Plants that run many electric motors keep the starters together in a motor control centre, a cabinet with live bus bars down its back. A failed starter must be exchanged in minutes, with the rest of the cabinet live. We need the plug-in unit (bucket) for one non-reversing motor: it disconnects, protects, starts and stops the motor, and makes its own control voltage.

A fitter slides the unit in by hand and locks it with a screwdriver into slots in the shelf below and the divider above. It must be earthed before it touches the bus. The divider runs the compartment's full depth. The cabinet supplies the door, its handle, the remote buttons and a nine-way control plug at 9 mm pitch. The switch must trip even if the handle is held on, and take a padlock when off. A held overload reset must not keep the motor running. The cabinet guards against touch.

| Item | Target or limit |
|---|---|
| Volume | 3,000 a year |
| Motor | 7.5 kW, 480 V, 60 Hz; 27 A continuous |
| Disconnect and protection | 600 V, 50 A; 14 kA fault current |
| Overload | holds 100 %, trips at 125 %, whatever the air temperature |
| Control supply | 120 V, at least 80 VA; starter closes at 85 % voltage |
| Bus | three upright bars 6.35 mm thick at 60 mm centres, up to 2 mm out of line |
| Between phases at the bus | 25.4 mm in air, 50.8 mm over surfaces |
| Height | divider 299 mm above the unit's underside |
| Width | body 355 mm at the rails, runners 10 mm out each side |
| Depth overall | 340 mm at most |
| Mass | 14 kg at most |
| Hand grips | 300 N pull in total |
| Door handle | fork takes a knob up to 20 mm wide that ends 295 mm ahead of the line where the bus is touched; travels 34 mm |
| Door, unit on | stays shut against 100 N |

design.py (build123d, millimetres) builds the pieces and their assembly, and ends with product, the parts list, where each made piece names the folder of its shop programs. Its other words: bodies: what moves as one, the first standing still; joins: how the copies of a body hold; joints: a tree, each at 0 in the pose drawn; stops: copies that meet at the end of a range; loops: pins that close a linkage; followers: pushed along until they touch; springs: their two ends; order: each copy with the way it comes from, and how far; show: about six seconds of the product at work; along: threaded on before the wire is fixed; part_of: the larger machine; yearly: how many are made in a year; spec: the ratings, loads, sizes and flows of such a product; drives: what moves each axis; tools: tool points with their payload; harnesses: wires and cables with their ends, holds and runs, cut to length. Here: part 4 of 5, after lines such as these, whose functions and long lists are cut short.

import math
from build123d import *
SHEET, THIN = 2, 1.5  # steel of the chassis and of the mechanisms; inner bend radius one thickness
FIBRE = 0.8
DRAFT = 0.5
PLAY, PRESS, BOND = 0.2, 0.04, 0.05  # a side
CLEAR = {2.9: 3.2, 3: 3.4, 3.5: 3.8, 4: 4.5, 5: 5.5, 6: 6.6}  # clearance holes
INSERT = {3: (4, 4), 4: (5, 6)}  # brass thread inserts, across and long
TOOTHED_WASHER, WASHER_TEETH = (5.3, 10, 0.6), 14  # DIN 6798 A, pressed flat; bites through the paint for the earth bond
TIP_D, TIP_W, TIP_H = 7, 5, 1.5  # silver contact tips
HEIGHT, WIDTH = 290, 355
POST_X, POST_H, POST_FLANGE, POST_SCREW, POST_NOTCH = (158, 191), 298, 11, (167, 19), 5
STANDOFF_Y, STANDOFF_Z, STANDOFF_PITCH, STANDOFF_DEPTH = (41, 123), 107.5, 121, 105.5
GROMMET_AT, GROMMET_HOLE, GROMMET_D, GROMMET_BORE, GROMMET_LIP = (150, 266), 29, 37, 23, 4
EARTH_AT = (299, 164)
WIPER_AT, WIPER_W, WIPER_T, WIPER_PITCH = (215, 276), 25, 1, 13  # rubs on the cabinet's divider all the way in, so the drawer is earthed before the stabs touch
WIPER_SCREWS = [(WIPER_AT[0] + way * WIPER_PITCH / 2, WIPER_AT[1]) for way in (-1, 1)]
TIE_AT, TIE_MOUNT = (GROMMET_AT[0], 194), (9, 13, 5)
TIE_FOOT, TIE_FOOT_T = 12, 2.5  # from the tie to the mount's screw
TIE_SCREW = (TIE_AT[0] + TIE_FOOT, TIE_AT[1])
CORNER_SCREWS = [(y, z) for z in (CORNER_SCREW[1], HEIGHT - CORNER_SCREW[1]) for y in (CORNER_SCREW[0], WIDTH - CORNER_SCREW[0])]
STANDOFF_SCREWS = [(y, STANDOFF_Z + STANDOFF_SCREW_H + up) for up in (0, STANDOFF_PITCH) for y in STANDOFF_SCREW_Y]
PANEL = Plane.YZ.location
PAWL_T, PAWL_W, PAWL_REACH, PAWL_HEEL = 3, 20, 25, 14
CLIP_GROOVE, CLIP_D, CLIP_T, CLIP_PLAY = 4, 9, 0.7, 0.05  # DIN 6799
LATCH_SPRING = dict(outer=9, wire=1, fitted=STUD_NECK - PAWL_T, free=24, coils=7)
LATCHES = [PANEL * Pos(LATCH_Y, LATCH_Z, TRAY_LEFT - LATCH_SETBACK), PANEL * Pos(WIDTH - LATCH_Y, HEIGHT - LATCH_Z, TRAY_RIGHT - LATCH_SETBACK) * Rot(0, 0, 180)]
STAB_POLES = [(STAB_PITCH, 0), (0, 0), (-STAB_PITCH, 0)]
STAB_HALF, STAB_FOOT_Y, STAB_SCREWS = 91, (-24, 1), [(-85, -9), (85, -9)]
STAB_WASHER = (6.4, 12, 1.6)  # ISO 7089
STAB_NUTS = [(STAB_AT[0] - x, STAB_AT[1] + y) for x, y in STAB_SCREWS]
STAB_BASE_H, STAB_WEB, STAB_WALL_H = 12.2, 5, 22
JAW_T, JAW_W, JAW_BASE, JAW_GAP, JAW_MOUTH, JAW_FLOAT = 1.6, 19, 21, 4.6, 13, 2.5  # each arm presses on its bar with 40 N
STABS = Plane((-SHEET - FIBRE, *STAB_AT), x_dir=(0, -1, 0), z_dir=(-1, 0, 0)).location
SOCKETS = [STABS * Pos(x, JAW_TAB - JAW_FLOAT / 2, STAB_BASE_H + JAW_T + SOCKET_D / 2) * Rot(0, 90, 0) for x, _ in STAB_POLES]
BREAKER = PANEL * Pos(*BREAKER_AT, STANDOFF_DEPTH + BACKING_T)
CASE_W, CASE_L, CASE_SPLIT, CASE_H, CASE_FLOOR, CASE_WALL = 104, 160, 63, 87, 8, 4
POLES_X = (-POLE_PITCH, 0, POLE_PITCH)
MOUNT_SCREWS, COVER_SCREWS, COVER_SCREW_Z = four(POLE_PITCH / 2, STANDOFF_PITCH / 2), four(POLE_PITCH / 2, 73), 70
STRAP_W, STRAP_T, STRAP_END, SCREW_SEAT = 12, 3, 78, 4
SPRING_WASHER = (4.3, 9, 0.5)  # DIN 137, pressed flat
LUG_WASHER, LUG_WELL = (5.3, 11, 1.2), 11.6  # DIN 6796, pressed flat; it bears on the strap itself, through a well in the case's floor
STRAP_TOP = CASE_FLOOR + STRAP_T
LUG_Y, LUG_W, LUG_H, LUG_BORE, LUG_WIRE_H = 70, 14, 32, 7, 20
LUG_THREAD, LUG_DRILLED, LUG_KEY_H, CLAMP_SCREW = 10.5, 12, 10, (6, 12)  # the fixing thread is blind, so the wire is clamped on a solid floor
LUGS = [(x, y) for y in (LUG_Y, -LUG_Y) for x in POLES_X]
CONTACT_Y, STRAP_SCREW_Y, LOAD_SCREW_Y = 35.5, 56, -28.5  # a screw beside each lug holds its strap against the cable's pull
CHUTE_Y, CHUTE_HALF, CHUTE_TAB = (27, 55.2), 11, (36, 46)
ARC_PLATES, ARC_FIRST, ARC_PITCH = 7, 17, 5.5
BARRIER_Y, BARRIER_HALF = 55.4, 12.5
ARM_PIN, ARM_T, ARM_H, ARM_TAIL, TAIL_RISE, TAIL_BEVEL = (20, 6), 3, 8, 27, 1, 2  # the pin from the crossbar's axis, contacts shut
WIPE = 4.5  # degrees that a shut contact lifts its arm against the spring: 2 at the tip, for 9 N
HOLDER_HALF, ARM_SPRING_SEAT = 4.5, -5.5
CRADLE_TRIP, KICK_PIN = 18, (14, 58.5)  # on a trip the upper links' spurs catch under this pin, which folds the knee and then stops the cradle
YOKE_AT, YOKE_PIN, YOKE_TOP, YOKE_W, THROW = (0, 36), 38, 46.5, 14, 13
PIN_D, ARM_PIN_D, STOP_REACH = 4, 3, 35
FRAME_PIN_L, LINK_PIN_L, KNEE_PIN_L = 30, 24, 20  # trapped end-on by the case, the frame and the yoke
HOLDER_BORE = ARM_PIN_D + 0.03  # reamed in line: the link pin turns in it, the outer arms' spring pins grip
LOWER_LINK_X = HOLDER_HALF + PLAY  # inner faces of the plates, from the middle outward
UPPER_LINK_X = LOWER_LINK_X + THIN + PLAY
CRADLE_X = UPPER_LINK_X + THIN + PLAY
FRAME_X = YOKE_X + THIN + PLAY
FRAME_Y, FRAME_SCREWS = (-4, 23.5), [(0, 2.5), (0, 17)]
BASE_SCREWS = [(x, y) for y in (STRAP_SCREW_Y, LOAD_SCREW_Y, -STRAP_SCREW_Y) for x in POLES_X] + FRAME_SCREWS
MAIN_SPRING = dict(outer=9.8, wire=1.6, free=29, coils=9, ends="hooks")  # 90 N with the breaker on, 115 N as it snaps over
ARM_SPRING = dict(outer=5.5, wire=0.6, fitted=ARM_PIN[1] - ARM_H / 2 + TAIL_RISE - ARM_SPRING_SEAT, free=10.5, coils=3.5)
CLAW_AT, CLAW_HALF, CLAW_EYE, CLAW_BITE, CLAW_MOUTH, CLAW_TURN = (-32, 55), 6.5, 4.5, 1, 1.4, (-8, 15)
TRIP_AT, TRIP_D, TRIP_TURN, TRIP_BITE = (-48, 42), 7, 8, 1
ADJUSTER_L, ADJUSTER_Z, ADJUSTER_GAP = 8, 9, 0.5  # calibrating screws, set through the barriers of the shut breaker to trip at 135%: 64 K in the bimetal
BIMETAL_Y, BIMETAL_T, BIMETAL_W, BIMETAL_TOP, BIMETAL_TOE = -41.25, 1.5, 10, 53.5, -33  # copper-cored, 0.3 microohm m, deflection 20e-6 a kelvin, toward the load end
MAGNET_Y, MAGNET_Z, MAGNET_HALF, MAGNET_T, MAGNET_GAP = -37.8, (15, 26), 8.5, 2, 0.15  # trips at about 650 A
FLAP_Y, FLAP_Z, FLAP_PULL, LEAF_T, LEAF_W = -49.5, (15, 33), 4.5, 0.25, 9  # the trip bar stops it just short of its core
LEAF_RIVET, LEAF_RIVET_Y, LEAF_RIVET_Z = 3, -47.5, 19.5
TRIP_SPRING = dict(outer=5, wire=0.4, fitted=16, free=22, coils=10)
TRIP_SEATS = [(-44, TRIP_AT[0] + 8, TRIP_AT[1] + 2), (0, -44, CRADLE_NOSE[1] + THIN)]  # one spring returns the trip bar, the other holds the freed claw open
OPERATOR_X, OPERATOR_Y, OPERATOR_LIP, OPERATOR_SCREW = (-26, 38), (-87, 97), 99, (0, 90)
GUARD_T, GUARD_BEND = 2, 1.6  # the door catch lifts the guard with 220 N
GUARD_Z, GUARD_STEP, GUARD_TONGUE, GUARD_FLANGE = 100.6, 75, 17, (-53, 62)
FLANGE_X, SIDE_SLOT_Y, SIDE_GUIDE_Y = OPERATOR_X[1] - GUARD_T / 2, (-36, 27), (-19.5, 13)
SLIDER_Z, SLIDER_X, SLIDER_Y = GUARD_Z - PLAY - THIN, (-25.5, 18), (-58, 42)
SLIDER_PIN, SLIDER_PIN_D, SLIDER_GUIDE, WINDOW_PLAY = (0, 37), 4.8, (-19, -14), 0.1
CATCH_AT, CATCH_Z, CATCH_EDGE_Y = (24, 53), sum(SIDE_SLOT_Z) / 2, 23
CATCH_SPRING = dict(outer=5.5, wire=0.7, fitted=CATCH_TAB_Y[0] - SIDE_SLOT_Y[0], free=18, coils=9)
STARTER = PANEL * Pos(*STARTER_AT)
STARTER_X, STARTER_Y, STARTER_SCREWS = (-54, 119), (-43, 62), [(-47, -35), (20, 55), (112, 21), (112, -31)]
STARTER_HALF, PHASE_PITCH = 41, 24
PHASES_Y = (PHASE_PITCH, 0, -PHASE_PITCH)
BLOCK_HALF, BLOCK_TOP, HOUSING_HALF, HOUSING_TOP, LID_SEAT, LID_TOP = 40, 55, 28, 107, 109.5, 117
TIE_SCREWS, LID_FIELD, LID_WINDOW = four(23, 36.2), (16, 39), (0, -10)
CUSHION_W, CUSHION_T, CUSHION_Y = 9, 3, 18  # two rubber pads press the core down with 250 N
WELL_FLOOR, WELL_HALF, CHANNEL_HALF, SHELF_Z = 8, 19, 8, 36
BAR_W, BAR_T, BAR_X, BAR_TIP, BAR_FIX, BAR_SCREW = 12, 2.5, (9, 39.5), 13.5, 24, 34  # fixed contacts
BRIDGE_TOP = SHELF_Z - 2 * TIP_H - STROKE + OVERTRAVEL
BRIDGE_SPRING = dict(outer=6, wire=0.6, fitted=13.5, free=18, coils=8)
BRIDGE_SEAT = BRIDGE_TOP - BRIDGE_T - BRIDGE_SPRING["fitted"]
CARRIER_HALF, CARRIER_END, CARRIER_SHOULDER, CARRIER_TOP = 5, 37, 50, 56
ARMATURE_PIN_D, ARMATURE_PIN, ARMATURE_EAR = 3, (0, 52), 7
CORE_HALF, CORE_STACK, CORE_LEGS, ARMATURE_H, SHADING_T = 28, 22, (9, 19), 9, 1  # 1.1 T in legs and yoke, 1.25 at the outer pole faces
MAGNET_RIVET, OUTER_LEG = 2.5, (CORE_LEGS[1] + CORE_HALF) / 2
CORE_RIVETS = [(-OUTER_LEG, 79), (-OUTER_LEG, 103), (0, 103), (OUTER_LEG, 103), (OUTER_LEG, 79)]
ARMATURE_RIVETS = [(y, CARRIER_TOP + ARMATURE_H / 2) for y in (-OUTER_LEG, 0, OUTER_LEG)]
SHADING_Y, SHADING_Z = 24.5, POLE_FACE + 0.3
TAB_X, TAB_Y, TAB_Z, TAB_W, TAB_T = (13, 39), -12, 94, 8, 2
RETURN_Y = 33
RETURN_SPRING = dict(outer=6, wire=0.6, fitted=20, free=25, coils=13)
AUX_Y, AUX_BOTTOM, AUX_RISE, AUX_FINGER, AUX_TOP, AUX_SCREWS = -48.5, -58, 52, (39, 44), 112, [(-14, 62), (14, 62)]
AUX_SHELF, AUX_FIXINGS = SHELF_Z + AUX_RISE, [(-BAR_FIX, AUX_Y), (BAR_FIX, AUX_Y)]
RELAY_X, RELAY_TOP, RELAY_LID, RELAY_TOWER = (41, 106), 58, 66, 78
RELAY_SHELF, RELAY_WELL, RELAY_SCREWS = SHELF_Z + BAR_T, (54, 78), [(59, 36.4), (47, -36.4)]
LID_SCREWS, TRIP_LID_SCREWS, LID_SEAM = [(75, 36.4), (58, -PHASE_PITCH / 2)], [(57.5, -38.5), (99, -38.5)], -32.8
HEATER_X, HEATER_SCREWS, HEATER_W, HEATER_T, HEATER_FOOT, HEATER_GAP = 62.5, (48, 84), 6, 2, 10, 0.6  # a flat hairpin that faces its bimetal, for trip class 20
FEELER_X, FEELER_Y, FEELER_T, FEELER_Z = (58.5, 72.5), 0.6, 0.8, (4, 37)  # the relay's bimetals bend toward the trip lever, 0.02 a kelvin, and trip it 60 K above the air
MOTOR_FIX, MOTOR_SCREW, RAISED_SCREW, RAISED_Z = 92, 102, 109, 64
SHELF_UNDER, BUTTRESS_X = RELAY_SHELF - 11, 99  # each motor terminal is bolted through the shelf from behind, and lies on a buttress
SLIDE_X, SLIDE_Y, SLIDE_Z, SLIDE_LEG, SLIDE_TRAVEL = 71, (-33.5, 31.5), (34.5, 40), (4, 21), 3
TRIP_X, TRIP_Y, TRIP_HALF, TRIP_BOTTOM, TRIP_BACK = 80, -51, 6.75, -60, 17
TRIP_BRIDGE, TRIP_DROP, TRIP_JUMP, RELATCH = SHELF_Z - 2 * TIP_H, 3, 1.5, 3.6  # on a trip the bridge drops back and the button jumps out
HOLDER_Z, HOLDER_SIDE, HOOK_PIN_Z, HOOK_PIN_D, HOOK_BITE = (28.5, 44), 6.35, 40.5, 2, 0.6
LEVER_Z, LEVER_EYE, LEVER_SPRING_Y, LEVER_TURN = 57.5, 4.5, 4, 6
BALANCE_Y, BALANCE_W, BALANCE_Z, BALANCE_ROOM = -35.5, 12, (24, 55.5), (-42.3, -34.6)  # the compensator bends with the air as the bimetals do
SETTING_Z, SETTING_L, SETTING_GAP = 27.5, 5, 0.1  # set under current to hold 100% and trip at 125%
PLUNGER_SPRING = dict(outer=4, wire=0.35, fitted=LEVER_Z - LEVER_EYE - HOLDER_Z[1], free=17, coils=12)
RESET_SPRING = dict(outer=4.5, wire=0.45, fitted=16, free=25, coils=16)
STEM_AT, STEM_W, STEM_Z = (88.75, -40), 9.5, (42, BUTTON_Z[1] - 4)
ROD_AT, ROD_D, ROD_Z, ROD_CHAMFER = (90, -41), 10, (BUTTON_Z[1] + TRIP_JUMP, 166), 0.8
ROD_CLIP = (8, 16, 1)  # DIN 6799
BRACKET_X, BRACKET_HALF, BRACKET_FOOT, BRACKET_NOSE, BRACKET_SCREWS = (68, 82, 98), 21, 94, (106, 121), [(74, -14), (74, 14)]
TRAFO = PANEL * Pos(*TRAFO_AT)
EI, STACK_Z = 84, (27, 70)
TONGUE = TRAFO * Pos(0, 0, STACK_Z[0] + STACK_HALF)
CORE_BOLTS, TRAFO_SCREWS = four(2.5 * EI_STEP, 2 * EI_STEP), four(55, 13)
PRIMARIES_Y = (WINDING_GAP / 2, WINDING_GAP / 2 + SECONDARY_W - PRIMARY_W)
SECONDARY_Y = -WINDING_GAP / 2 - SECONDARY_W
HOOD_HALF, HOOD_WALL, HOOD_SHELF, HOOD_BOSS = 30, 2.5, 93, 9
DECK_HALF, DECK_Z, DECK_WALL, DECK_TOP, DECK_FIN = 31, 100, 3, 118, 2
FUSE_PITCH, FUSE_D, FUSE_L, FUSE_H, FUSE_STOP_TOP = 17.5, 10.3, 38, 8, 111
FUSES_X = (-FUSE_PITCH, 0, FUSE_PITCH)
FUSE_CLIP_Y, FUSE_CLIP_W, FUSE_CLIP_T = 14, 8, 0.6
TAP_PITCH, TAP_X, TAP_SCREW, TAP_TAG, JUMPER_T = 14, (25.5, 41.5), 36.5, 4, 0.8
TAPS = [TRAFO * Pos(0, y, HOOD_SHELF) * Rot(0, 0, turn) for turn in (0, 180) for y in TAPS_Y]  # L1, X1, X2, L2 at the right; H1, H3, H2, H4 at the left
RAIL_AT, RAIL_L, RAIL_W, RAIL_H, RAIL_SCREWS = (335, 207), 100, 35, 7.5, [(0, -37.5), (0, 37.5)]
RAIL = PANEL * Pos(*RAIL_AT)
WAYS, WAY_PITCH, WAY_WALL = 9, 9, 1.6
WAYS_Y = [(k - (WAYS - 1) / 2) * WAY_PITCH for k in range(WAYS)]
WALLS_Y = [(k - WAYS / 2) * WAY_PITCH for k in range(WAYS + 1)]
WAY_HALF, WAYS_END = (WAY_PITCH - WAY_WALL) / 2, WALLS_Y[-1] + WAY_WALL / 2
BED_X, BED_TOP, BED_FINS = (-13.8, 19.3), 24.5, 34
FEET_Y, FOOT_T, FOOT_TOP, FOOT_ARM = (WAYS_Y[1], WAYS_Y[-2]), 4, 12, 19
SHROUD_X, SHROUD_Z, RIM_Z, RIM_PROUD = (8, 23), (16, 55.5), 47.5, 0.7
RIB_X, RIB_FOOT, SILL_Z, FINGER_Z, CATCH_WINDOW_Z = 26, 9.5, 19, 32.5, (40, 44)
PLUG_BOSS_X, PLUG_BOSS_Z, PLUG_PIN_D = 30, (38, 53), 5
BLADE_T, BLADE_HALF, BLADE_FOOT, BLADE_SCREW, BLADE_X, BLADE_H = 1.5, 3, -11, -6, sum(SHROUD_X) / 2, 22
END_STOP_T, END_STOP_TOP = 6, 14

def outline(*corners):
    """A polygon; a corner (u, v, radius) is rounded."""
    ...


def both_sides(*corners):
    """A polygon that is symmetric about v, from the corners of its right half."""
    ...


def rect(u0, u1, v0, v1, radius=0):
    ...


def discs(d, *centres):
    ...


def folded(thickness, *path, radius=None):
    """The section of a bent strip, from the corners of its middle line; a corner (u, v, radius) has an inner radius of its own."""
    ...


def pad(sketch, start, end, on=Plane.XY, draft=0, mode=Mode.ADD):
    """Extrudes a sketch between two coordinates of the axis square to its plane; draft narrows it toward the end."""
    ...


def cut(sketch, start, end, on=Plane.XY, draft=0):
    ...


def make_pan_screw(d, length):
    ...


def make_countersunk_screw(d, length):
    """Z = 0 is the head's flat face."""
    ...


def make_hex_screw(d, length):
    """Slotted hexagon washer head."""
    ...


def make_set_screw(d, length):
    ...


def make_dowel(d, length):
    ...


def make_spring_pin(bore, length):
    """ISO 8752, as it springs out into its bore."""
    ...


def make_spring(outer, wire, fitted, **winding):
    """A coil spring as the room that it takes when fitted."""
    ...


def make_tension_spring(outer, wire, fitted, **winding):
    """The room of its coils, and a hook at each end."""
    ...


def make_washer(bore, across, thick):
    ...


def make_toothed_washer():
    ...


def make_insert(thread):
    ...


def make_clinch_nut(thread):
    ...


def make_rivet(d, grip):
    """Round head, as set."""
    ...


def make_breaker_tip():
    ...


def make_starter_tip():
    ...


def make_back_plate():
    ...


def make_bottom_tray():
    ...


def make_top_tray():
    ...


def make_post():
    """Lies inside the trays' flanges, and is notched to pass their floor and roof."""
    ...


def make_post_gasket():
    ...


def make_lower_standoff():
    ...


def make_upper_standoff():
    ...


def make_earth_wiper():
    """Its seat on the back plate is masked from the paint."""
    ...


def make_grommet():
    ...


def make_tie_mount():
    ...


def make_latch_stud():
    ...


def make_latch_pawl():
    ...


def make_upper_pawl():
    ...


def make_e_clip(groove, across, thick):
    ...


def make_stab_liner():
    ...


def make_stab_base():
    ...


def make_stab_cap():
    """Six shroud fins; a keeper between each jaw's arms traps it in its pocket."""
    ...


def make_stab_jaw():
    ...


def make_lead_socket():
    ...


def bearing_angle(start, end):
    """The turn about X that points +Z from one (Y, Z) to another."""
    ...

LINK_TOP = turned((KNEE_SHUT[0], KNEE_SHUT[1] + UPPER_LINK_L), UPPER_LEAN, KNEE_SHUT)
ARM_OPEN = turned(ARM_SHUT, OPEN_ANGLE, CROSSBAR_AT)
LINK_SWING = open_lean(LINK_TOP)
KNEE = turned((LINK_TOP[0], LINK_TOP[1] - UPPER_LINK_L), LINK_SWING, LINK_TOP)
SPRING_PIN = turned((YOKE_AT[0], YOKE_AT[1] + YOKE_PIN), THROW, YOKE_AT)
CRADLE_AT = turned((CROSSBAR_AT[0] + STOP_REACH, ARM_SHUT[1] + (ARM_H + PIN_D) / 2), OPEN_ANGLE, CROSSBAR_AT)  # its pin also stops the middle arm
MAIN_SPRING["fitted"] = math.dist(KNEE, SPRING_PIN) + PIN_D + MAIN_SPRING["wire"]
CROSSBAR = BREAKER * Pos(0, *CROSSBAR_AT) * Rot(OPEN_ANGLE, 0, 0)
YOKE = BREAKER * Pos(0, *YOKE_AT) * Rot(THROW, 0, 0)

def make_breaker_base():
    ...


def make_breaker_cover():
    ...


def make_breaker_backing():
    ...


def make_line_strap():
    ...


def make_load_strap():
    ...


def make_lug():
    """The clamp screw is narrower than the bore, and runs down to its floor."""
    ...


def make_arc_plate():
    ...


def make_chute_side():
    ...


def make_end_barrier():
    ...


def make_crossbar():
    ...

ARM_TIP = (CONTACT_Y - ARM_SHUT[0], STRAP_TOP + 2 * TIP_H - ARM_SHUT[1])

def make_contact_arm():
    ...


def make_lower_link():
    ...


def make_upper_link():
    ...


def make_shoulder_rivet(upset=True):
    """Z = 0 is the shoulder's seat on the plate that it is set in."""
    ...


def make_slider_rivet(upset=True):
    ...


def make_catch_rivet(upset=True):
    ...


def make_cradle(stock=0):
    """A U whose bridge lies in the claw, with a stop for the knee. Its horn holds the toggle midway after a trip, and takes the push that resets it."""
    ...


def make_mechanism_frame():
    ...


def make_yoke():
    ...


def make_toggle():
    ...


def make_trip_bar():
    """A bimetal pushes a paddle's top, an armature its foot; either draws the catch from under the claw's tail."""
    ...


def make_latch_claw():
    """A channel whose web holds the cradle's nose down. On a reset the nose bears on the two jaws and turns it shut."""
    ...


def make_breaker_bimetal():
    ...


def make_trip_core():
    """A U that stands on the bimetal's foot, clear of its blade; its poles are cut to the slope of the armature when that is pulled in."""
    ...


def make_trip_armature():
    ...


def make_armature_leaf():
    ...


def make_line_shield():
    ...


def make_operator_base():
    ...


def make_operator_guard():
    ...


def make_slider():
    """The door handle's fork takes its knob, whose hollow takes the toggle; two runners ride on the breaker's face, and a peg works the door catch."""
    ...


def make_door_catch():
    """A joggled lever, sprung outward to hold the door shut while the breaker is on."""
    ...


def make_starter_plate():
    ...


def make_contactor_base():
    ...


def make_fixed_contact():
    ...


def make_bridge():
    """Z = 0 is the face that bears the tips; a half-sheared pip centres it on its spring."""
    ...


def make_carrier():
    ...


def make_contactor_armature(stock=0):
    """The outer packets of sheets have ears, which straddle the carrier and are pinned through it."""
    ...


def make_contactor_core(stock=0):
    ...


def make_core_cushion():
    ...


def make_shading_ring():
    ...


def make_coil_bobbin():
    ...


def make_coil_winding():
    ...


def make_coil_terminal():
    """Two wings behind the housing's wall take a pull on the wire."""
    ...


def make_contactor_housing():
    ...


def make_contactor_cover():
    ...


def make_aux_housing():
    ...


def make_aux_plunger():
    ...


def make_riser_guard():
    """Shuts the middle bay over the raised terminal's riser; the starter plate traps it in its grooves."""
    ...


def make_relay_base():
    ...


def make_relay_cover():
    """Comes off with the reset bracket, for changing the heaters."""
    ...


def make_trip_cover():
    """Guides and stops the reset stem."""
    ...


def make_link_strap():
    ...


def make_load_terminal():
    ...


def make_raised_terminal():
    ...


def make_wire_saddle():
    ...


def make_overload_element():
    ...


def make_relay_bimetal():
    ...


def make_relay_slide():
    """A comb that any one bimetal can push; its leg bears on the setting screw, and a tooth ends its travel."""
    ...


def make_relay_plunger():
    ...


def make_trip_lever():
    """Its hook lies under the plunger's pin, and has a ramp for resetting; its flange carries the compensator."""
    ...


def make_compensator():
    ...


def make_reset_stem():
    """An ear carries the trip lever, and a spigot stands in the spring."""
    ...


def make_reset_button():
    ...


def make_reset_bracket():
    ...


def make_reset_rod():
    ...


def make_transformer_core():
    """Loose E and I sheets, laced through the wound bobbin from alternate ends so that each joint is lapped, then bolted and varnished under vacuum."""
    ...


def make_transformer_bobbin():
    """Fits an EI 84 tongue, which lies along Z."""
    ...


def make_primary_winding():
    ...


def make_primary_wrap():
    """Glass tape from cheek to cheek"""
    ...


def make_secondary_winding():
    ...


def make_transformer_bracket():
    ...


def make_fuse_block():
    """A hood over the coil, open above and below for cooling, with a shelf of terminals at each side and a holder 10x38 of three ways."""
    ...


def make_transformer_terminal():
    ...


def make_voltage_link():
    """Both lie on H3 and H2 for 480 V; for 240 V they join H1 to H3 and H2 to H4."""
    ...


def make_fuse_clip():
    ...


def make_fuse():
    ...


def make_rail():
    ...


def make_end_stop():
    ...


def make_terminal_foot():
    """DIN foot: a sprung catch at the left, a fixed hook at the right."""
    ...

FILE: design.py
def make_terminal_base():
    (left, right), step, wall, inner = BED_X, SHROUD_X[0], WAY_WALL, WAYS_END - WAY_WALL - 0.1
    with BuildPart() as base:
        pad(outline((left, -WAYS_END), (step, -WAYS_END), (step, -inner), (right, -inner), (right, inner), (step, inner), (step, WAYS_END), (left, WAYS_END)), BED_TOP, RAIL_H, draft=DRAFT)
        for y in WALLS_Y:
            pad(rect(left, step, y - wall / 2, y + wall / 2), BED_TOP, BED_FINS, draft=DRAFT)
        for y in WAYS_Y:  # coring
            cut(rect(left + wall, step - wall, y - WAY_HALF, y + WAY_HALF), RAIL_H, BED_TOP - 2, draft=DRAFT)
            cut(rect(step, right - wall, max(y - WAY_HALF, wall - inner), min(y + WAY_HALF, inner - wall)), RAIL_H, BED_TOP - 2, draft=DRAFT)
            cut(discs(CLEAR[3], (BLADE_SCREW, y)), BED_TOP - 2, BED_TOP, draft=DRAFT)
        for y in FEET_Y:
            cut(rect(left - 1, right + 1, y - FOOT_T / 2 - PRESS, y + FOOT_T / 2 + PRESS), RAIL_H, FOOT_TOP, draft=DRAFT)
    return base.part


def shroud_windows():
    """A window in each way, with a finger that backs its blade, and two for the plug's catches."""
    half, finger, tip = WAY_HALF - 1.1, WAY_HALF - 2.1, BED_TOP + BLADE_T
    with BuildSketch() as sketch:
        with Locations(*[(y, 0) for y in WAYS_Y]):
            add(both_sides((half, SILL_Z + 0.5), (half, FINGER_Z), (finger, FINGER_Z), (finger, tip)))
        with GridLocations(2 * WAY_PITCH, 0, 2, 1):
            add(rect(-half, half, *CATCH_WINDOW_Z))
    return sketch.sketch


def plug_boss(half):
    root = SHROUD_X[1] - 1
    return outline((root, -half), (PLUG_BOSS_X, 0.2 - half, half - 1), (PLUG_BOSS_X, half - 0.2, half - 1), (root, half))


def make_terminal_housing():
    """Shrouds each blade in a well that guides the plug; the boss takes the plug's polarising pin."""
    (left, right), (low, top), wall, tip = SHROUD_X, SHROUD_Z, WAY_WALL, BED_TOP + BLADE_T
    rim, frame, heel = WAYS_END + RIM_PROUD, WAYS_END - 0.4, BLADE_X + BLADE_T / 2 + 0.1
    with BuildPart() as housing:
        pad(rect(left, right, -WAYS_END, WAYS_END), RIM_Z, low, draft=DRAFT)
        pad(rect(left - RIM_PROUD, RIB_X + 0.4, -rim, rim, 1), RIM_Z, top, draft=DRAFT)
        with BuildSketch(mode=Mode.PRIVATE) as ribs:
            add(rect(-frame, frame, low, RIM_Z) - rect(wall - WAYS_END, WAYS_END - wall, SILL_Z, RIM_Z))
            for y in WALLS_Y[1:-1]:
                add(rect(y - wall / 2, y + wall / 2, RIB_FOOT, RIM_Z))
            add(rect(WALLS_Y[3], WALLS_Y[-4], CATCH_WINDOW_Z[1] + 1, RIM_Z))
        pad(ribs.sketch, right - 0.5, RIB_X, Plane.YZ)
        pad(plug_boss(4.5), *PLUG_BOSS_Z)
        pad(plug_boss(5.5), PLUG_BOSS_Z[1], top)
        cut(discs(PLUG_PIN_D, (RIB_X - 0.4, 0)), top, PLUG_BOSS_Z[0] + 2, draft=DRAFT)
        cut(rect(left - 1, right - wall, wall - WAYS_END, WAYS_END - wall), low, BED_TOP, draft=DRAFT)
        with Locations(*[(0, y) for y in WAYS_Y]):
            cut(rect(left + wall, right - wall, -WAY_HALF, WAY_HALF, 0.6), top, BED_TOP, draft=DRAFT)
            cut(rect(left - 1, left + wall + 1, -BLADE_HALF - 0.1, BLADE_HALF + 0.1), BED_TOP, tip)
            pad(outline((heel, tip), (right - wall + 0.2, tip), (right - wall + 0.2, tip + 5), (heel, tip + 2.5)), 2.1 - WAY_HALF, WAY_HALF - 2.1, Plane.XZ)
        with Locations(*[(0, y) for y in WAYS_Y if y]):
            cut(rect(right, RIB_X - 1.2, -WAY_HALF, WAY_HALF), top, RIM_Z + 2.5, draft=DRAFT)
        cut(shroud_windows(), right - wall - 1.5, right + 0.1, Plane.YZ)
    return housing.part


def make_terminal_blade():
    """A flat foot with the wire's screw; the blade stands in the middle of its well, with 5 of room for the plug's contact on each face."""
    with BuildPart() as blade:
        pad(folded(BLADE_T, (BLADE_FOOT, BLADE_T / 2), (BLADE_X, BLADE_T / 2), (BLADE_X, BLADE_H)), -BLADE_HALF, BLADE_HALF, Plane.XZ)
        fillet(blade.edges().filter_by(Axis.X).group_by(Axis.Z)[-1], 2)
        fillet(blade.edges().filter_by(Axis.Z).group_by(Axis.X)[0], 1)
        cut(discs(3, (BLADE_SCREW, 0)), 0, BLADE_T)
    return blade.part


# ---------------------------------------------------------------- where the bridges and springs sit

# Three main poles, the holding contact, and the relay's trip contact
BRIDGES = [*[STARTER * Pos(0, y, BRIDGE_TOP) for y in PHASES_Y], STARTER * Pos(0, AUX_Y, BRIDGE_TOP + AUX_RISE), STARTER * Pos(TRIP_X, TRIP_Y, TRIP_BRIDGE)]
SPRING_PLACES = {
    "Main spring": [BREAKER * Pos(0, *KNEE) * Rot(bearing_angle(KNEE, SPRING_PIN), 0, 0) * Pos(0, 0, -(PIN_D + MAIN_SPRING["wire"]) / 2) * Rot(0, 0, 90)],
    "Arm spring": [CROSSBAR * Pos(x, 0, ARM_SPRING_SEAT) for x in POLES_X],
    "Trip spring": [BREAKER * Pos(*seat) for seat in TRIP_SEATS],
    "Catch spring": [BREAKER * Pos(FLANGE_X, SIDE_SLOT_Y[0], CATCH_Z) * Rot(-90, 0, 0)],
    "Bridge spring": [bridge * Pos(0, 0, BRIDGE_SEAT - BRIDGE_TOP) for bridge in BRIDGES[:4]],
    "Return spring": [STARTER * Pos(0, y, CARRIER_SHOULDER) for y in (-RETURN_Y, RETURN_Y)],
    "Reset spring": [STARTER * Pos(*STEM_AT, STEM_Z[0] - RESET_SPRING["fitted"])],
    "Plunger spring": [STARTER * Pos(TRIP_X, TRIP_Y + LEVER_SPRING_Y, HOLDER_Z[1])],
}


if __name__ == "__main__":
    FLIP, ACROSS = Rot(180, 0, 0), Rot(0, 90, 0)

    def at(frame, spots, z=0, turn=Rot(0, 0, 0)):
        return [frame * Pos(x, y, z) * turn for x, y in spots]

    def placed(piece, places):
        return [place * piece for place in places]
    poles = [(x, 0) for x in POLES_X]
    arms = [CROSSBAR * Pos(x, *ARM_PIN) for x in POLES_X]

    def cross_pin(spot, length, x=0):
        return BREAKER * Pos(x - length / 2, *spot) * ACROSS

    rivets = [BREAKER * Pos(way * x, *spot) * Rot(0, -way * 90, 0) for x, spot in ((CRADLE_X, LINK_TOP), (FRAME_X, YOKE_AT)) for way in (-1, 1)]
    rivets += [STARTER * Pos(TRIP_X + THIN / 2 + PLAY, TRIP_Y, LEVER_Z) * Rot(0, -90, 0)]
    phases = [(0, y) for y in PHASES_Y]
    pole_bars = [*at(STARTER, phases, SHELF_Z), STARTER * Pos(0, AUX_Y, AUX_SHELF), STARTER * Pos(TRIP_X, TRIP_Y, SHELF_Z)]
    bars = [pole * Rot(0, 0, turn) for pole in pole_bars for turn in (180, 0)]
    fixed_tips = [bar * Pos(BAR_TIP, 0, -TIP_H) for bar in bars]
    bar_fixings = [bar * Pos(BAR_FIX, 0, BAR_T) for bar in bars]
    anchors = at(STARTER, [(MOTOR_FIX, y) for y in PHASES_Y], SHELF_UNDER - SPRING_WASHER[2])
    bar_screws = [bar * Pos(BAR_SCREW, 0, BAR_T * (2 if k in (1, 3, 5) else 1)) for k, bar in enumerate(bars)]
    saddles = [STARTER * (Pos(MOTOR_SCREW, y, RELAY_SHELF + BAR_T) if y else Pos(RAISED_SCREW, y, RAISED_Z + BAR_T)) for y in PHASES_Y]
    fuse_clips = [TRAFO * Pos(x, 0, DECK_Z) * Rot(0, 0, turn) * Pos(0, FUSE_CLIP_Y) for turn in (0, 180) for x in FUSES_X]
    small_screws = at(STARTER, [(-BAR_SCREW, TAB_Y), (BAR_SCREW, TAB_Y)], TAB_Z + TAB_T) + [tap * Pos(TAP_SCREW, 0, TAB_T + 2 * JUMPER_T * (k in (5, 6))) for k, tap in enumerate(TAPS)]
    ways = at(RAIL, [(0, y) for y in WAYS_Y], BED_TOP)
    assembly = Compound(children=[
        make_back_plate(),  # Back plate-1
        make_bottom_tray(),  # Bottom tray-1
        Pos(0, 0, HEIGHT) * make_top_tray(),  # Top tray-1
        *placed(make_toothed_washer(), at(PANEL, CORNER_SCREWS + STANDOFF_SCREWS, SHEET)),  # Chassis washer
        *placed(make_pan_screw(5, 8), at(PANEL, CORNER_SCREWS + STANDOFF_SCREWS, SHEET + TOOTHED_WASHER[2])),  # Chassis screw
        make_post(),  # Post-1
        PANEL * Pos(WIDTH - SHEET - POST_FLANGE, 0, POST_X[1]) * make_post_gasket(),  # Post gasket-1
        *placed(make_countersunk_screw(3, 6), [Pos(POST_SCREW[0], WIDTH, z) * Rot(-90, 0, 50) for z in (POST_SCREW[1], HEIGHT - POST_SCREW[1])]),  # Post screw
        Pos(0, 0, STANDOFF_Z) * make_lower_standoff(),  # Lower standoff-1
        Pos(0, 0, STANDOFF_Z + STANDOFF_PITCH) * make_upper_standoff(),  # Upper standoff-1
        PANEL * Pos(*GROMMET_AT) * make_grommet(),  # Grommet-1
        PANEL * Pos(*TIE_AT, -SHEET) * FLIP * make_tie_mount(),  # Tie mount-1
        PANEL * Pos(*TIE_SCREW, -SHEET - TIE_FOOT_T) * FLIP * make_pan_screw(4, 8),  # Mount screw-1
        *placed(make_latch_stud(), LATCHES),  # Latch stud
        LATCHES[0] * make_latch_pawl(),  # Latch pawl-1
        LATCHES[1] * make_upper_pawl(),  # Upper pawl-1
        *placed(make_spring(**LATCH_SPRING), [latch * Pos(0, 0, PAWL_T) for latch in LATCHES]),  # Latch spring
        *placed(make_e_clip(CLIP_GROOVE, CLIP_D, CLIP_T), [latch * Pos(0, 0, -SHEET - CLIP_T) * Rot(0, 0, -90) for latch in LATCHES]),  # Latch clip
        *placed(make_clinch_nut(6), at(PANEL, STAB_NUTS)),  # Stab nut
        STABS * make_stab_liner(),  # Stab liner-1
        STABS * make_stab_base(),  # Stab base-1
        STABS * make_stab_cap(),  # Stab cap-1
        *placed(make_stab_jaw(), at(STABS * Pos(0, -JAW_FLOAT / 2), STAB_POLES, STAB_BASE_H)),  # Stab jaw
        *placed(make_lead_socket(), SOCKETS),  # Lead socket
        *placed(make_washer(*STAB_WASHER), at(STABS, STAB_SCREWS, STAB_BASE_H + STAB_WEB)),  # Stab washer
        *placed(make_pan_screw(6, 25), at(STABS, STAB_SCREWS, STAB_BASE_H + STAB_WEB + STAB_WASHER[2])),  # Stab screw
        BREAKER * make_breaker_backing(),  # Breaker backing-1
        BREAKER * make_breaker_base(),  # Breaker base-1
        BREAKER * make_breaker_cover(),  # Breaker cover-1
        *placed(make_pan_screw(3.5, 16), at(BREAKER, COVER_SCREWS, COVER_SCREW_Z)),  # Cover screw
        *placed(make_pan_screw(4, 95), at(BREAKER, MOUNT_SCREWS, CASE_H + SHEET)),  # Breaker screw
        *placed(make_line_strap(), at(BREAKER, poles, CASE_FLOOR)),  # Line strap
        *placed(make_load_strap(), at(BREAKER, poles, CASE_FLOOR)),  # Load strap
        *placed(make_lug(), at(BREAKER, LUGS, STRAP_TOP)),  # Lug
        *placed(make_pan_screw(5, 12), at(BREAKER, LUGS, CASE_FLOOR - LUG_WASHER[2], FLIP)),  # Lug screw

        *placed(make_washer(*LUG_WASHER), at(BREAKER, LUGS, CASE_FLOOR - LUG_WASHER[2])),  # Lug washer
        *placed(make_set_screw(*CLAMP_SCREW), at(BREAKER, LUGS, STRAP_TOP + LUG_WIRE_H + CLAMP_SCREW[1])),  # Clamp screw
        *placed(make_pan_screw(4, 8), at(BREAKER, BASE_SCREWS, SCREW_SEAT, FLIP)),  # Base screw
        *placed(make_washer(*SPRING_WASHER), at(BREAKER, BASE_SCREWS, SCREW_SEAT)),  # Base washer
        *placed(make_arc_plate(), [BREAKER * Pos(x, 0, ARC_FIRST + k * ARC_PITCH) for x in POLES_X for k in range(ARC_PLATES)]),  # Arc plate
        *placed(make_chute_side(), at(BREAKER, [(x + way * (CHUTE_HALF + THIN / 2), 0) for x in POLES_X for way in (-1, 1)])),  # Chute side
        *placed(make_end_barrier(), at(BREAKER, [(x, y) for y in (BARRIER_Y, -BARRIER_Y - THIN) for x in POLES_X])),  # End barrier
        CROSSBAR * make_crossbar(),  # Crossbar-1
        *placed(make_contact_arm(), arms),  # Contact arm
        *placed(make_breaker_tip(), at(BREAKER, [(x, CONTACT_Y) for x in POLES_X], STRAP_TOP) + [arm * Rot(-WIPE, 0, 0) * Pos(0, *ARM_TIP) * FLIP for arm in arms]),  # Breaker tip
        *placed(make_spring(**ARM_SPRING), SPRING_PLACES["Arm spring"]),  # Arm spring
        *placed(make_spring_pin(HOLDER_BORE, 8), [cross_pin(ARM_OPEN, 8, x) for x in POLES_X if x]),  # Arm pin
        cross_pin(ARM_OPEN, LINK_PIN_L) * make_dowel(ARM_PIN_D, LINK_PIN_L),  # Link pin-1
        *placed(make_lower_link(), [BREAKER * Pos(way * (LOWER_LINK_X + THIN / 2), *ARM_OPEN) * Rot(bearing_angle(ARM_OPEN, KNEE), 0, 0) for way in (-1, 1)]),  # Lower link
        *placed(make_upper_link(), [BREAKER * Pos(way * (UPPER_LINK_X + THIN / 2), *KNEE) * Rot(LINK_SWING, 0, 0) for way in (-1, 1)]),  # Upper link
        cross_pin(KNEE, KNEE_PIN_L) * make_dowel(PIN_D, KNEE_PIN_L),  # Knee pin-1
        BREAKER * make_cradle(),  # Cradle-1
        BREAKER * make_mechanism_frame(),  # Mechanism frame-1
        *placed(make_clinch_nut(4), at(BREAKER, FRAME_SCREWS, CASE_FLOOR + THIN) + at(PANEL, [TIE_SCREW])),  # Clinch nut
        *placed(make_dowel(PIN_D, FRAME_PIN_L), [cross_pin(spot, FRAME_PIN_L) for spot in (CRADLE_AT, KICK_PIN)]),  # Frame pin
        YOKE * make_yoke(),  # Yoke-1
        YOKE * make_toggle(),  # Toggle-1
        cross_pin(SPRING_PIN, FRAME_PIN_L) * make_dowel(PIN_D, FRAME_PIN_L),  # Yoke pin-1
        *placed(make_tension_spring(**MAIN_SPRING), SPRING_PLACES["Main spring"]),  # Main spring
        *placed(make_shoulder_rivet(), rivets),  # Shoulder rivet
        BREAKER * Pos(0, *TRIP_AT) * make_trip_bar(),  # Trip bar-1
        *placed(make_insert(3), at(BREAKER * Pos(0, TRIP_AT[0] - INSERT[3][1] / 2), poles, TRIP_AT[1] + ADJUSTER_Z, Rot(90, 0, 0))),  # Paddle insert
        *placed(make_set_screw(3, ADJUSTER_L), at(BREAKER * Pos(0, BIMETAL_Y - BIMETAL_T / 2 - ADJUSTER_GAP - ADJUSTER_L), poles, TRIP_AT[1] + ADJUSTER_Z, Rot(90, 0, 0))),  # Calibrating screw
        BREAKER * Pos(0, *CLAW_AT) * make_latch_claw(),  # Latch claw-1
        cross_pin(CLAW_AT, FRAME_PIN_L) * make_dowel(ARM_PIN_D, FRAME_PIN_L),  # Claw pin-1
        *placed(make_spring(**TRIP_SPRING), SPRING_PLACES["Trip spring"]),  # Trip spring
        *placed(make_breaker_bimetal(), at(BREAKER, poles)),  # Breaker bimetal
        *placed(make_trip_core(), at(BREAKER, poles)),  # Trip core
        *placed(make_trip_armature(), at(BREAKER, poles)),  # Trip armature
        *placed(make_armature_leaf(), at(BREAKER, poles)),  # Armature leaf
        *placed(make_rivet(LEAF_RIVET, STRAP_T + LEAF_T), at(BREAKER * Pos(0, LEAF_RIVET_Y), poles, STRAP_TOP + LEAF_T)),  # Strap rivet
        *placed(make_rivet(LEAF_RIVET, MAGNET_T + LEAF_T), at(BREAKER * Pos(0, FLAP_Y), poles, LEAF_RIVET_Z, Rot(-90, 0, 0))),  # Armature rivet
        BREAKER * Pos(0, 0, CASE_H - FIBRE) * make_line_shield(),  # Line shield-1
        BREAKER * make_operator_base(),  # Operator base-1
        BREAKER * make_operator_guard(),  # Operator guard-1
        BREAKER * Pos(*OPERATOR_SCREW, CASE_H + SHEET + GUARD_T) * Rot(0, 0, 100) * make_hex_screw(4, 6),  # Guard screw-1
        BREAKER * Pos(0, 0, SLIDER_Z) * make_slider(),  # Slider-1
        BREAKER * Pos(*SLIDER_GUIDE, GUARD_Z) * FLIP * make_slider_rivet(),  # Slider rivet-1
        BREAKER * make_door_catch(),  # Door catch-1
        BREAKER * Pos(*CATCH_AT, GUARD_Z) * FLIP * make_catch_rivet(),  # Catch rivet-1
        *placed(make_spring(**CATCH_SPRING), SPRING_PLACES["Catch spring"]),  # Catch spring
        STARTER * make_starter_plate(),  # Starter plate-1
        STARTER * make_contactor_base(),  # Contactor base-1
        *placed(make_fixed_contact(), bars),  # Fixed contact
        *placed(make_bridge(), BRIDGES),  # Bridge
        *placed(make_starter_tip(), fixed_tips + [bridge * Pos(x, 0) for bridge in BRIDGES for x in (-BAR_TIP, BAR_TIP)]),  # Starter tip
        *placed(make_spring(**BRIDGE_SPRING), SPRING_PLACES["Bridge spring"]),  # Bridge spring
        *placed(make_pan_screw(2.9, 9.5), bar_fixings + [STARTER * Pos(x, -STARTER_HALF - 3.5, z) * Rot(90, 0, 0) for x, z in AUX_SCREWS]),  # Fixing screw
        *placed(make_pan_screw(5, 8), bar_screws),  # Terminal screw
        STARTER * make_carrier(),  # Carrier-1
        STARTER * make_contactor_armature(),  # Contactor armature-1
        STARTER * Pos(-CORE_STACK / 2, *ARMATURE_PIN) * ACROSS * make_spring_pin(ARMATURE_PIN_D, CORE_STACK),  # Armature pin-1
        *placed(make_spring(**RETURN_SPRING), SPRING_PLACES["Return spring"]),  # Return spring
        STARTER * make_contactor_housing(),  # Contactor housing-1
        STARTER * make_coil_bobbin(),  # Coil bobbin-1
        STARTER * make_coil_winding(),  # Coil winding-1
        *placed(make_coil_terminal(), [STARTER * Pos(0, TAB_Y, TAB_Z) * Rot(0, 0, turn) for turn in (180, 0)]),  # Coil terminal
        STARTER * make_contactor_core(),  # Contactor core-1
        *placed(make_rivet(MAGNET_RIVET, CORE_STACK), [STARTER * Pos(CORE_STACK / 2, *spot) * ACROSS for spot in CORE_RIVETS + ARMATURE_RIVETS]),  # Magnet rivet
        *placed(make_shading_ring(), [STARTER * Pos(0, 0, SHADING_Z) * Rot(0, 0, turn) for turn in (180, 0)]),  # Shading ring
        *placed(make_core_cushion(), at(STARTER, [(0, -CUSHION_Y), (0, CUSHION_Y)], HOUSING_TOP)),  # Core cushion
        STARTER * make_contactor_cover(),  # Contactor cover-1
        *placed(make_pan_screw(4, 110), at(STARTER, TIE_SCREWS, LID_SEAT + SPRING_WASHER[2])),  # Contactor screw
        *placed(make_washer(*SPRING_WASHER), at(STARTER, TIE_SCREWS, LID_SEAT) + at(STARTER, RELAY_SCREWS, RELAY_TOP) + anchors),  # Starter washer
        STARTER * make_aux_housing(),  # Aux housing-1
        STARTER * make_aux_plunger(),  # Aux plunger-1
        STARTER * make_relay_base(),  # Relay base-1
        STARTER * make_relay_cover(),  # Relay cover-1
        STARTER * make_trip_cover(),  # Trip cover-1
        *placed(make_pan_screw(3.5, 16), at(STARTER, LID_SCREWS + TRIP_LID_SCREWS, RELAY_LID)),  # Lid screw
        *placed(make_pan_screw(4, 60), at(STARTER, RELAY_SCREWS, RELAY_TOP + SPRING_WASHER[2])),  # Relay screw
        *placed(make_link_strap(), at(STARTER, phases, RELAY_SHELF)),  # Link strap
        *placed(make_load_terminal(), at(STARTER, phases[::2], RELAY_SHELF)),  # Load terminal
        STARTER * Pos(0, 0, RELAY_SHELF) * make_raised_terminal(),  # Raised terminal-1
        *placed(make_pan_screw(4, 16), [anchor * FLIP for anchor in anchors]),  # Anchor screw
        *placed(make_wire_saddle(), saddles),  # Wire saddle
        *placed(make_pan_screw(5, 12), [saddle * Pos(0, 0, 1) for saddle in saddles]),  # Saddle screw
        STARTER * make_riser_guard(),  # Riser guard-1
        *placed(make_overload_element(), at(STARTER, phases)),  # Overload element
        *placed(make_pan_screw(4, 8), at(STARTER, [(x, y) for y in PHASES_Y for x in HEATER_SCREWS], RELAY_SHELF + BAR_T + HEATER_T)),  # Element screw
        *placed(make_relay_bimetal(), at(STARTER * Pos(0, FEELER_Y), phases)),  # Relay bimetal
        STARTER * Pos(SLIDE_X, 0) * make_relay_slide(),  # Relay slide-1
        *placed(make_spring(**RESET_SPRING), SPRING_PLACES["Reset spring"]),  # Reset spring
        STARTER * Pos(TRIP_X, TRIP_Y) * make_relay_plunger(),  # Relay plunger-1
        STARTER * Pos(TRIP_X - CARRIER_HALF, TRIP_Y, HOOK_PIN_Z) * ACROSS * make_dowel(HOOK_PIN_D, 2 * CARRIER_HALF),  # Hook pin-1
        STARTER * Pos(TRIP_X, TRIP_Y, LEVER_Z) * make_trip_lever(),  # Trip lever-1
        STARTER * Pos(SLIDE_X, BALANCE_Y) * make_compensator(),  # Compensator-1
        STARTER * Pos(SLIDE_X, SLIDE_Y[0] - SETTING_GAP - SETTING_L, SETTING_Z) * Rot(90, 0, 0) * make_set_screw(3, SETTING_L),  # Setting screw-1
        *placed(make_spring(**PLUNGER_SPRING), SPRING_PLACES["Plunger spring"]),  # Plunger spring
        STARTER * make_reset_stem(),  # Reset stem-1
        STARTER * make_reset_button(),  # Reset button-1
        STARTER * make_reset_bracket(),  # Reset bracket-1
        *placed(make_pan_screw(3.5, 25), at(STARTER, BRACKET_SCREWS, BRACKET_FOOT)),  # Bracket screw
        STARTER * Pos(*ROD_AT) * make_reset_rod(),  # Reset rod-1
        STARTER * Pos(*ROD_AT, BRACKET_NOSE[0] - ROD_CLIP[2]) * Rot(0, 0, 90) * make_e_clip(*ROD_CLIP),  # Rod clip-1
        TRAFO * make_transformer_core(),  # Transformer core-1
        TONGUE * Rot(-90, 0, 0) * make_transformer_bobbin(),  # Transformer bobbin-1
        *placed(make_primary_winding(), at(TONGUE, [(0, y) for y in PRIMARIES_Y])),  # Primary winding
        *placed(make_primary_wrap(), at(TONGUE, [(0, y) for y in PRIMARIES_Y])),  # Primary wrap
        TONGUE * Pos(0, SECONDARY_Y) * make_secondary_winding(),  # Secondary winding-1
        *placed(make_transformer_bracket(), [TRAFO * Rot(0, 0, turn) for turn in (180, 0)]),  # Transformer bracket
        TRAFO * make_fuse_block(),  # Fuse block-1
        *placed(make_pan_screw(4, 50), at(TRAFO, CORE_BOLTS, STACK_Z[0] - SHEET, FLIP)),  # Core screw
        *placed(make_fuse_clip(), fuse_clips),  # Fuse clip
        *placed(make_rivet(2, DECK_WALL + FUSE_CLIP_T), [clip * Pos(0, 0, FUSE_CLIP_T) for clip in fuse_clips]),  # Clip rivet
        *placed(make_insert(4), at(TRAFO, CORE_BOLTS, STACK_Z[1], FLIP)),  # Insert
        *placed(make_transformer_terminal(), TAPS),  # Transformer terminal
        *placed(make_voltage_link(), [TRAFO * Pos(-TAP_SCREW, 0, HOOD_SHELF + TAB_T + k * JUMPER_T) for k in (0, 1)]),  # Voltage link
        *placed(make_pan_screw(4, 6), small_screws),  # Control screw
        *placed(make_fuse(), at(TRAFO, [(x, 0) for x in FUSES_X], DECK_Z + FUSE_H, Rot(90, 0, 0))),  # Fuse
        RAIL * make_rail(),  # Rail-1
        *placed(make_terminal_foot(), at(RAIL, [(0, y) for y in FEET_Y])),  # Terminal foot
        RAIL * make_terminal_base(),  # Terminal base-1
        RAIL * make_terminal_housing(),  # Terminal housing-1
        *placed(make_terminal_blade(), ways),  # Terminal blade
        *placed(make_pan_screw(3, 6), [way * Pos(BLADE_SCREW, 0, BLADE_T) for way in ways]),  # Binding screw
        *placed(make_end_stop(), at(RAIL, [(0, way * (WAYS_END + END_STOP_T / 2)) for way in (-1, 1)])),  # End stop
        *placed(make_pan_screw(5, 6), at(STARTER, STARTER_SCREWS, SHEET) + at(TRAFO, TRAFO_SCREWS, SHEET) + at(RAIL, RAIL_SCREWS, 1)),  # Device screw
        PANEL * Pos(*EARTH_AT) * make_hex_screw(5, 8),  # Earth screw-1
        make_earth_wiper(),  # Earth wiper-1
        *placed(make_pan_screw(5, 6), at(PANEL, WIPER_SCREWS, WIPER_T)),  # Wiper screw
    ])


# ---------------------------------------------------------------- the product

FRONT, REAR, LEFT, RIGHT, UP, DOWN = [1, 0, 0], [-1, 0, 0], [0, -1, 0], [0, 1, 0], [0, 0, 1], [0, 0, -1]
GREY, WHITE, BLACK, CREAM, ZINC, TIN = "#626869 paint", "#c6c6bf paint", "#1c1d21 plastic", "#d9d0a4 plastic", "zinc steel", "tin"


def copies(piece, first, last=None):
    """The first so many copies of a piece, or those from first to last."""
    return [f"{piece}-{k}" for k in (range(first, last + 1) if last else range(1, first + 1))]


def point(frame, x=0, y=0, z=0):
    return [round(v, 3) for v in (frame * Pos(x, y, z)).position]


def made(material, finish, *names, **words):
    return {name: {"folder": name.lower().replace(" ", "_"), "material": material, "finish": finish, **words} for name in names}


def bought(kind, *names, **words):
    return {name: {"bought": kind, **words} for name in names}


def screw(name, head, d, pitch, length, finish=ZINC):
    return bought(f"{head} screw M{d}x{length}", name, material="steel", finish=finish, threads=[{"male": True, "d": d, "pitch": pitch, "from": [0, 0, 0], "to": [0, 0, -length]}])


PIECES = {
    **made("steel DC01", WHITE, "Back plate"),
    **made("steel DC01", GREY, "Post", "Lower standoff", "Upper standoff"),
    **made("structural steel S355", GREY, "Bottom tray", "Top tray"),
    **made("structural steel S550MC", GREY, "Operator guard"),
    **made("steel DC01", ZINC, "Latch pawl", "Upper pawl", "Operator base", "Arc plate", "Lower link", "Mechanism frame", "Yoke", "Trip core", "Trip armature",
           "Starter plate", "Wire saddle", "Reset stem", "Transformer bracket"),
    **made("steel DC01", "blackened steel", "Upper link", "Cradle", "Latch claw"),
    **made("structural steel S355", ZINC, "Door catch"),
    **made("free-cutting steel 11SMnPb30", ZINC, "Latch stud", "Reset rod"),
    **made("cold-heading steel C10C", ZINC, "Shoulder rivet", "Slider rivet", "Catch rivet", set=True),
    **made("spring steel", ZINC, "Latch spring", *SPRING_PLACES),
    **made("foam", "black rubber", "Post gasket"),
    **made("rubber NBR", "black rubber", "Core cushion"),
    **made("aramid paper", "#d8c3a0 plastic", "Stab liner"),
    **made("vulcanised fibre", "#77787a plastic", "Line shield", "Chute side", "End barrier"),
    **made("GPO-3 laminate", "#6b3a35 plastic", "Breaker backing", "Relay slide"),
    **made("BMC", BLACK, "Stab base", "Stab cap", "Breaker base", "Breaker cover", "Toggle", "Crossbar", "Trip bar", "Contactor base", "Contactor housing", "Contactor cover", "Carrier", "Aux housing",
           "Relay base", "Relay cover", "Trip cover", "Reset bracket"),
    **made("melamine", CREAM, "Aux plunger", "Relay plunger", "Reset button", "Riser guard"),
    **made("PBT-GF30 V0", BLACK, "Slider", "Coil bobbin", "Transformer bobbin", "Fuse block"),
    **made("PA6 V0", CREAM, "Terminal foot", "Terminal base", "Terminal housing"),
    **made("beryllium copper", TIN, "Stab jaw"),
    **made("phosphor bronze", TIN, "Earth wiper"),
    **made("copper ETP", "silver", "Line strap", "Load strap"),
    **made("copper ETP", "copper", "Contact arm", "Bridge", "Shading ring"),
    **made("brass C260", TIN, "Fixed contact", "Coil terminal", "Link strap", "Load terminal", "Raised terminal", "Transformer terminal", "Voltage link", "Terminal blade"),
    **made("copper ETP", TIN, "Lead socket"),
    **made("aluminium 6061-T6", TIN, "Lug"),
    **made("phosphor bronze", "bronze", "Armature leaf", flexible=True),
    **made("phosphor bronze", TIN, "Fuse clip", flexible=True),
    **made("silver contact AgSnO2", "silver", "Breaker tip", "Starter tip"),
    **made("bimetal strip steel", "steel", "Breaker bimetal", "Relay bimetal", "Compensator"),
    **made("stainless steel 304", "steel", "Trip lever"),
    **made("manganin copper alloy", "bronze", "Overload element"),
    **made("electrical steel M400-50A", "blackened steel", "Contactor core", "Contactor armature", "Transformer core"),
    **made("copper winding", "copper", "Coil winding", "Primary winding", "Secondary winding"),
    **made("insulation winding", "#2a2624 plastic", "Primary wrap"),
    **bought("ISO7045 M5x6", "Device screw", "Wiper screw"),
    **bought("ISO7045 M5x8", "Chassis screw", "Terminal screw"),
    **bought("ISO7045 M5x12", "Saddle screw", "Lug screw"),
    **bought("ISO7045 M6x25", "Stab screw"),
    **bought("ISO7089 M6", "Stab washer"),
    **bought("ISO7045 M4x6", "Control screw"),
    **bought("ISO7045 M4x8", "Base screw", "Element screw", "Mount screw"),
    **bought("ISO7045 M4x16", "Anchor screw"),
    **bought("ISO7045 M3x6", "Binding screw"),
    **bought("ISO4026 M6x12", "Clamp screw"),
    **bought("ISO4026 M3x8", "Calibrating screw"),
    **bought("ISO4026 M3x5", "Setting screw"),
    **bought("conical spring washer DIN 6796 5", "Lug washer", material="spring steel", finish=ZINC, grams=0.7),
    **bought("DIN137 M4", "Base washer", "Starter washer"),
    **bought("TAPPING 2.9x9.5", "Fixing screw"),
    **bought("TAPPING 3.5x16", "Cover screw", "Lid screw"),
    **bought("TAPPING 3.5x25", "Bracket screw"),
    **screw("Core screw", "long pan head", 4, 0.7, 50),
    **screw("Relay screw", "long pan head", 4, 0.7, 60),
    **screw("Breaker screw", "long pan head", 4, 0.7, 95),
    **screw("Contactor screw", "long pan head", 4, 0.7, 110),
    **screw("Post screw", "cross-recessed countersunk", 3, 0.5, 6),
    **screw("Guard screw", "serrated slotted hexagon washer head", 4, 0.7, 6),
    **screw("Earth screw", "slotted hexagon washer head", 5, 0.8, 8, "green paint"),
    **bought("slotted spring pin ISO 8752 3x8", "Arm pin", material="spring steel", finish="blackened steel", grams=0.3),
    **bought("slotted spring pin ISO 8752 3x22", "Armature pin", material="spring steel", finish="blackened steel", grams=0.8),
    **bought("ISO2338 2x10", "Hook pin"),
    **bought("ISO2338 3x30", "Claw pin"),
    **bought("ISO2338 3x24", "Link pin"),
    **bought("ISO2338 4x20", "Knee pin"),
    **bought("ISO2338 4x30", "Frame pin", "Yoke pin"),
    **bought("DIN6799 4", "Latch clip"),
    **bought("DIN6799 8", "Rod clip"),
    **bought("CLINCH M4", "Clinch nut"),
    **bought("CLINCH M6", "Stab nut"),
    **bought("INSERT M4x6", "Insert"),
    **bought("knurled press-in insert for thermosets M3x4", "Paddle insert", material="brass", finish="brass",
             threads=[{"male": False, "d": 3, "pitch": 0.5, "from": [0, 0, 0], "to": [0, 0, -INSERT[3][1]]}]),
    **bought("RIVET 2x3.6", "Clip rivet"),
    **bought("RIVET 3x3.25", "Strap rivet"),
    **bought("RIVET 3x2.25", "Armature rivet"),
    **bought("RIVET 2.5x22", "Magnet rivet"),
    **bought("rubber grommet, bore 23, for a 29 hole in 2 sheet", "Grommet", material="rubber", finish="black rubber", grams=7),
    **bought("screw-on cable tie anchor for M4 and ties 4.8 wide", "Tie mount", material="PA6", finish=CREAM, grams=0.8),
    **bought("toothed lock washer DIN 6798 A 5.3", "Chassis washer", material="spring steel", finish=ZINC, grams=0.25),
    **bought("fuse 10x38 1 A 600 V time-delay", "Fuse", material="ceramic", finish="#3a3a3c plastic", grams=8),
    **bought("DIN rail 35 x 7.5, 100 long", "Rail", material="steel", finish=ZINC, grams=35),
    **bought("snap-on end clip for a 35 top-hat rail, 6 wide", "End stop", material="PA6", finish="#a4a2a6 plastic", grams=2),
}
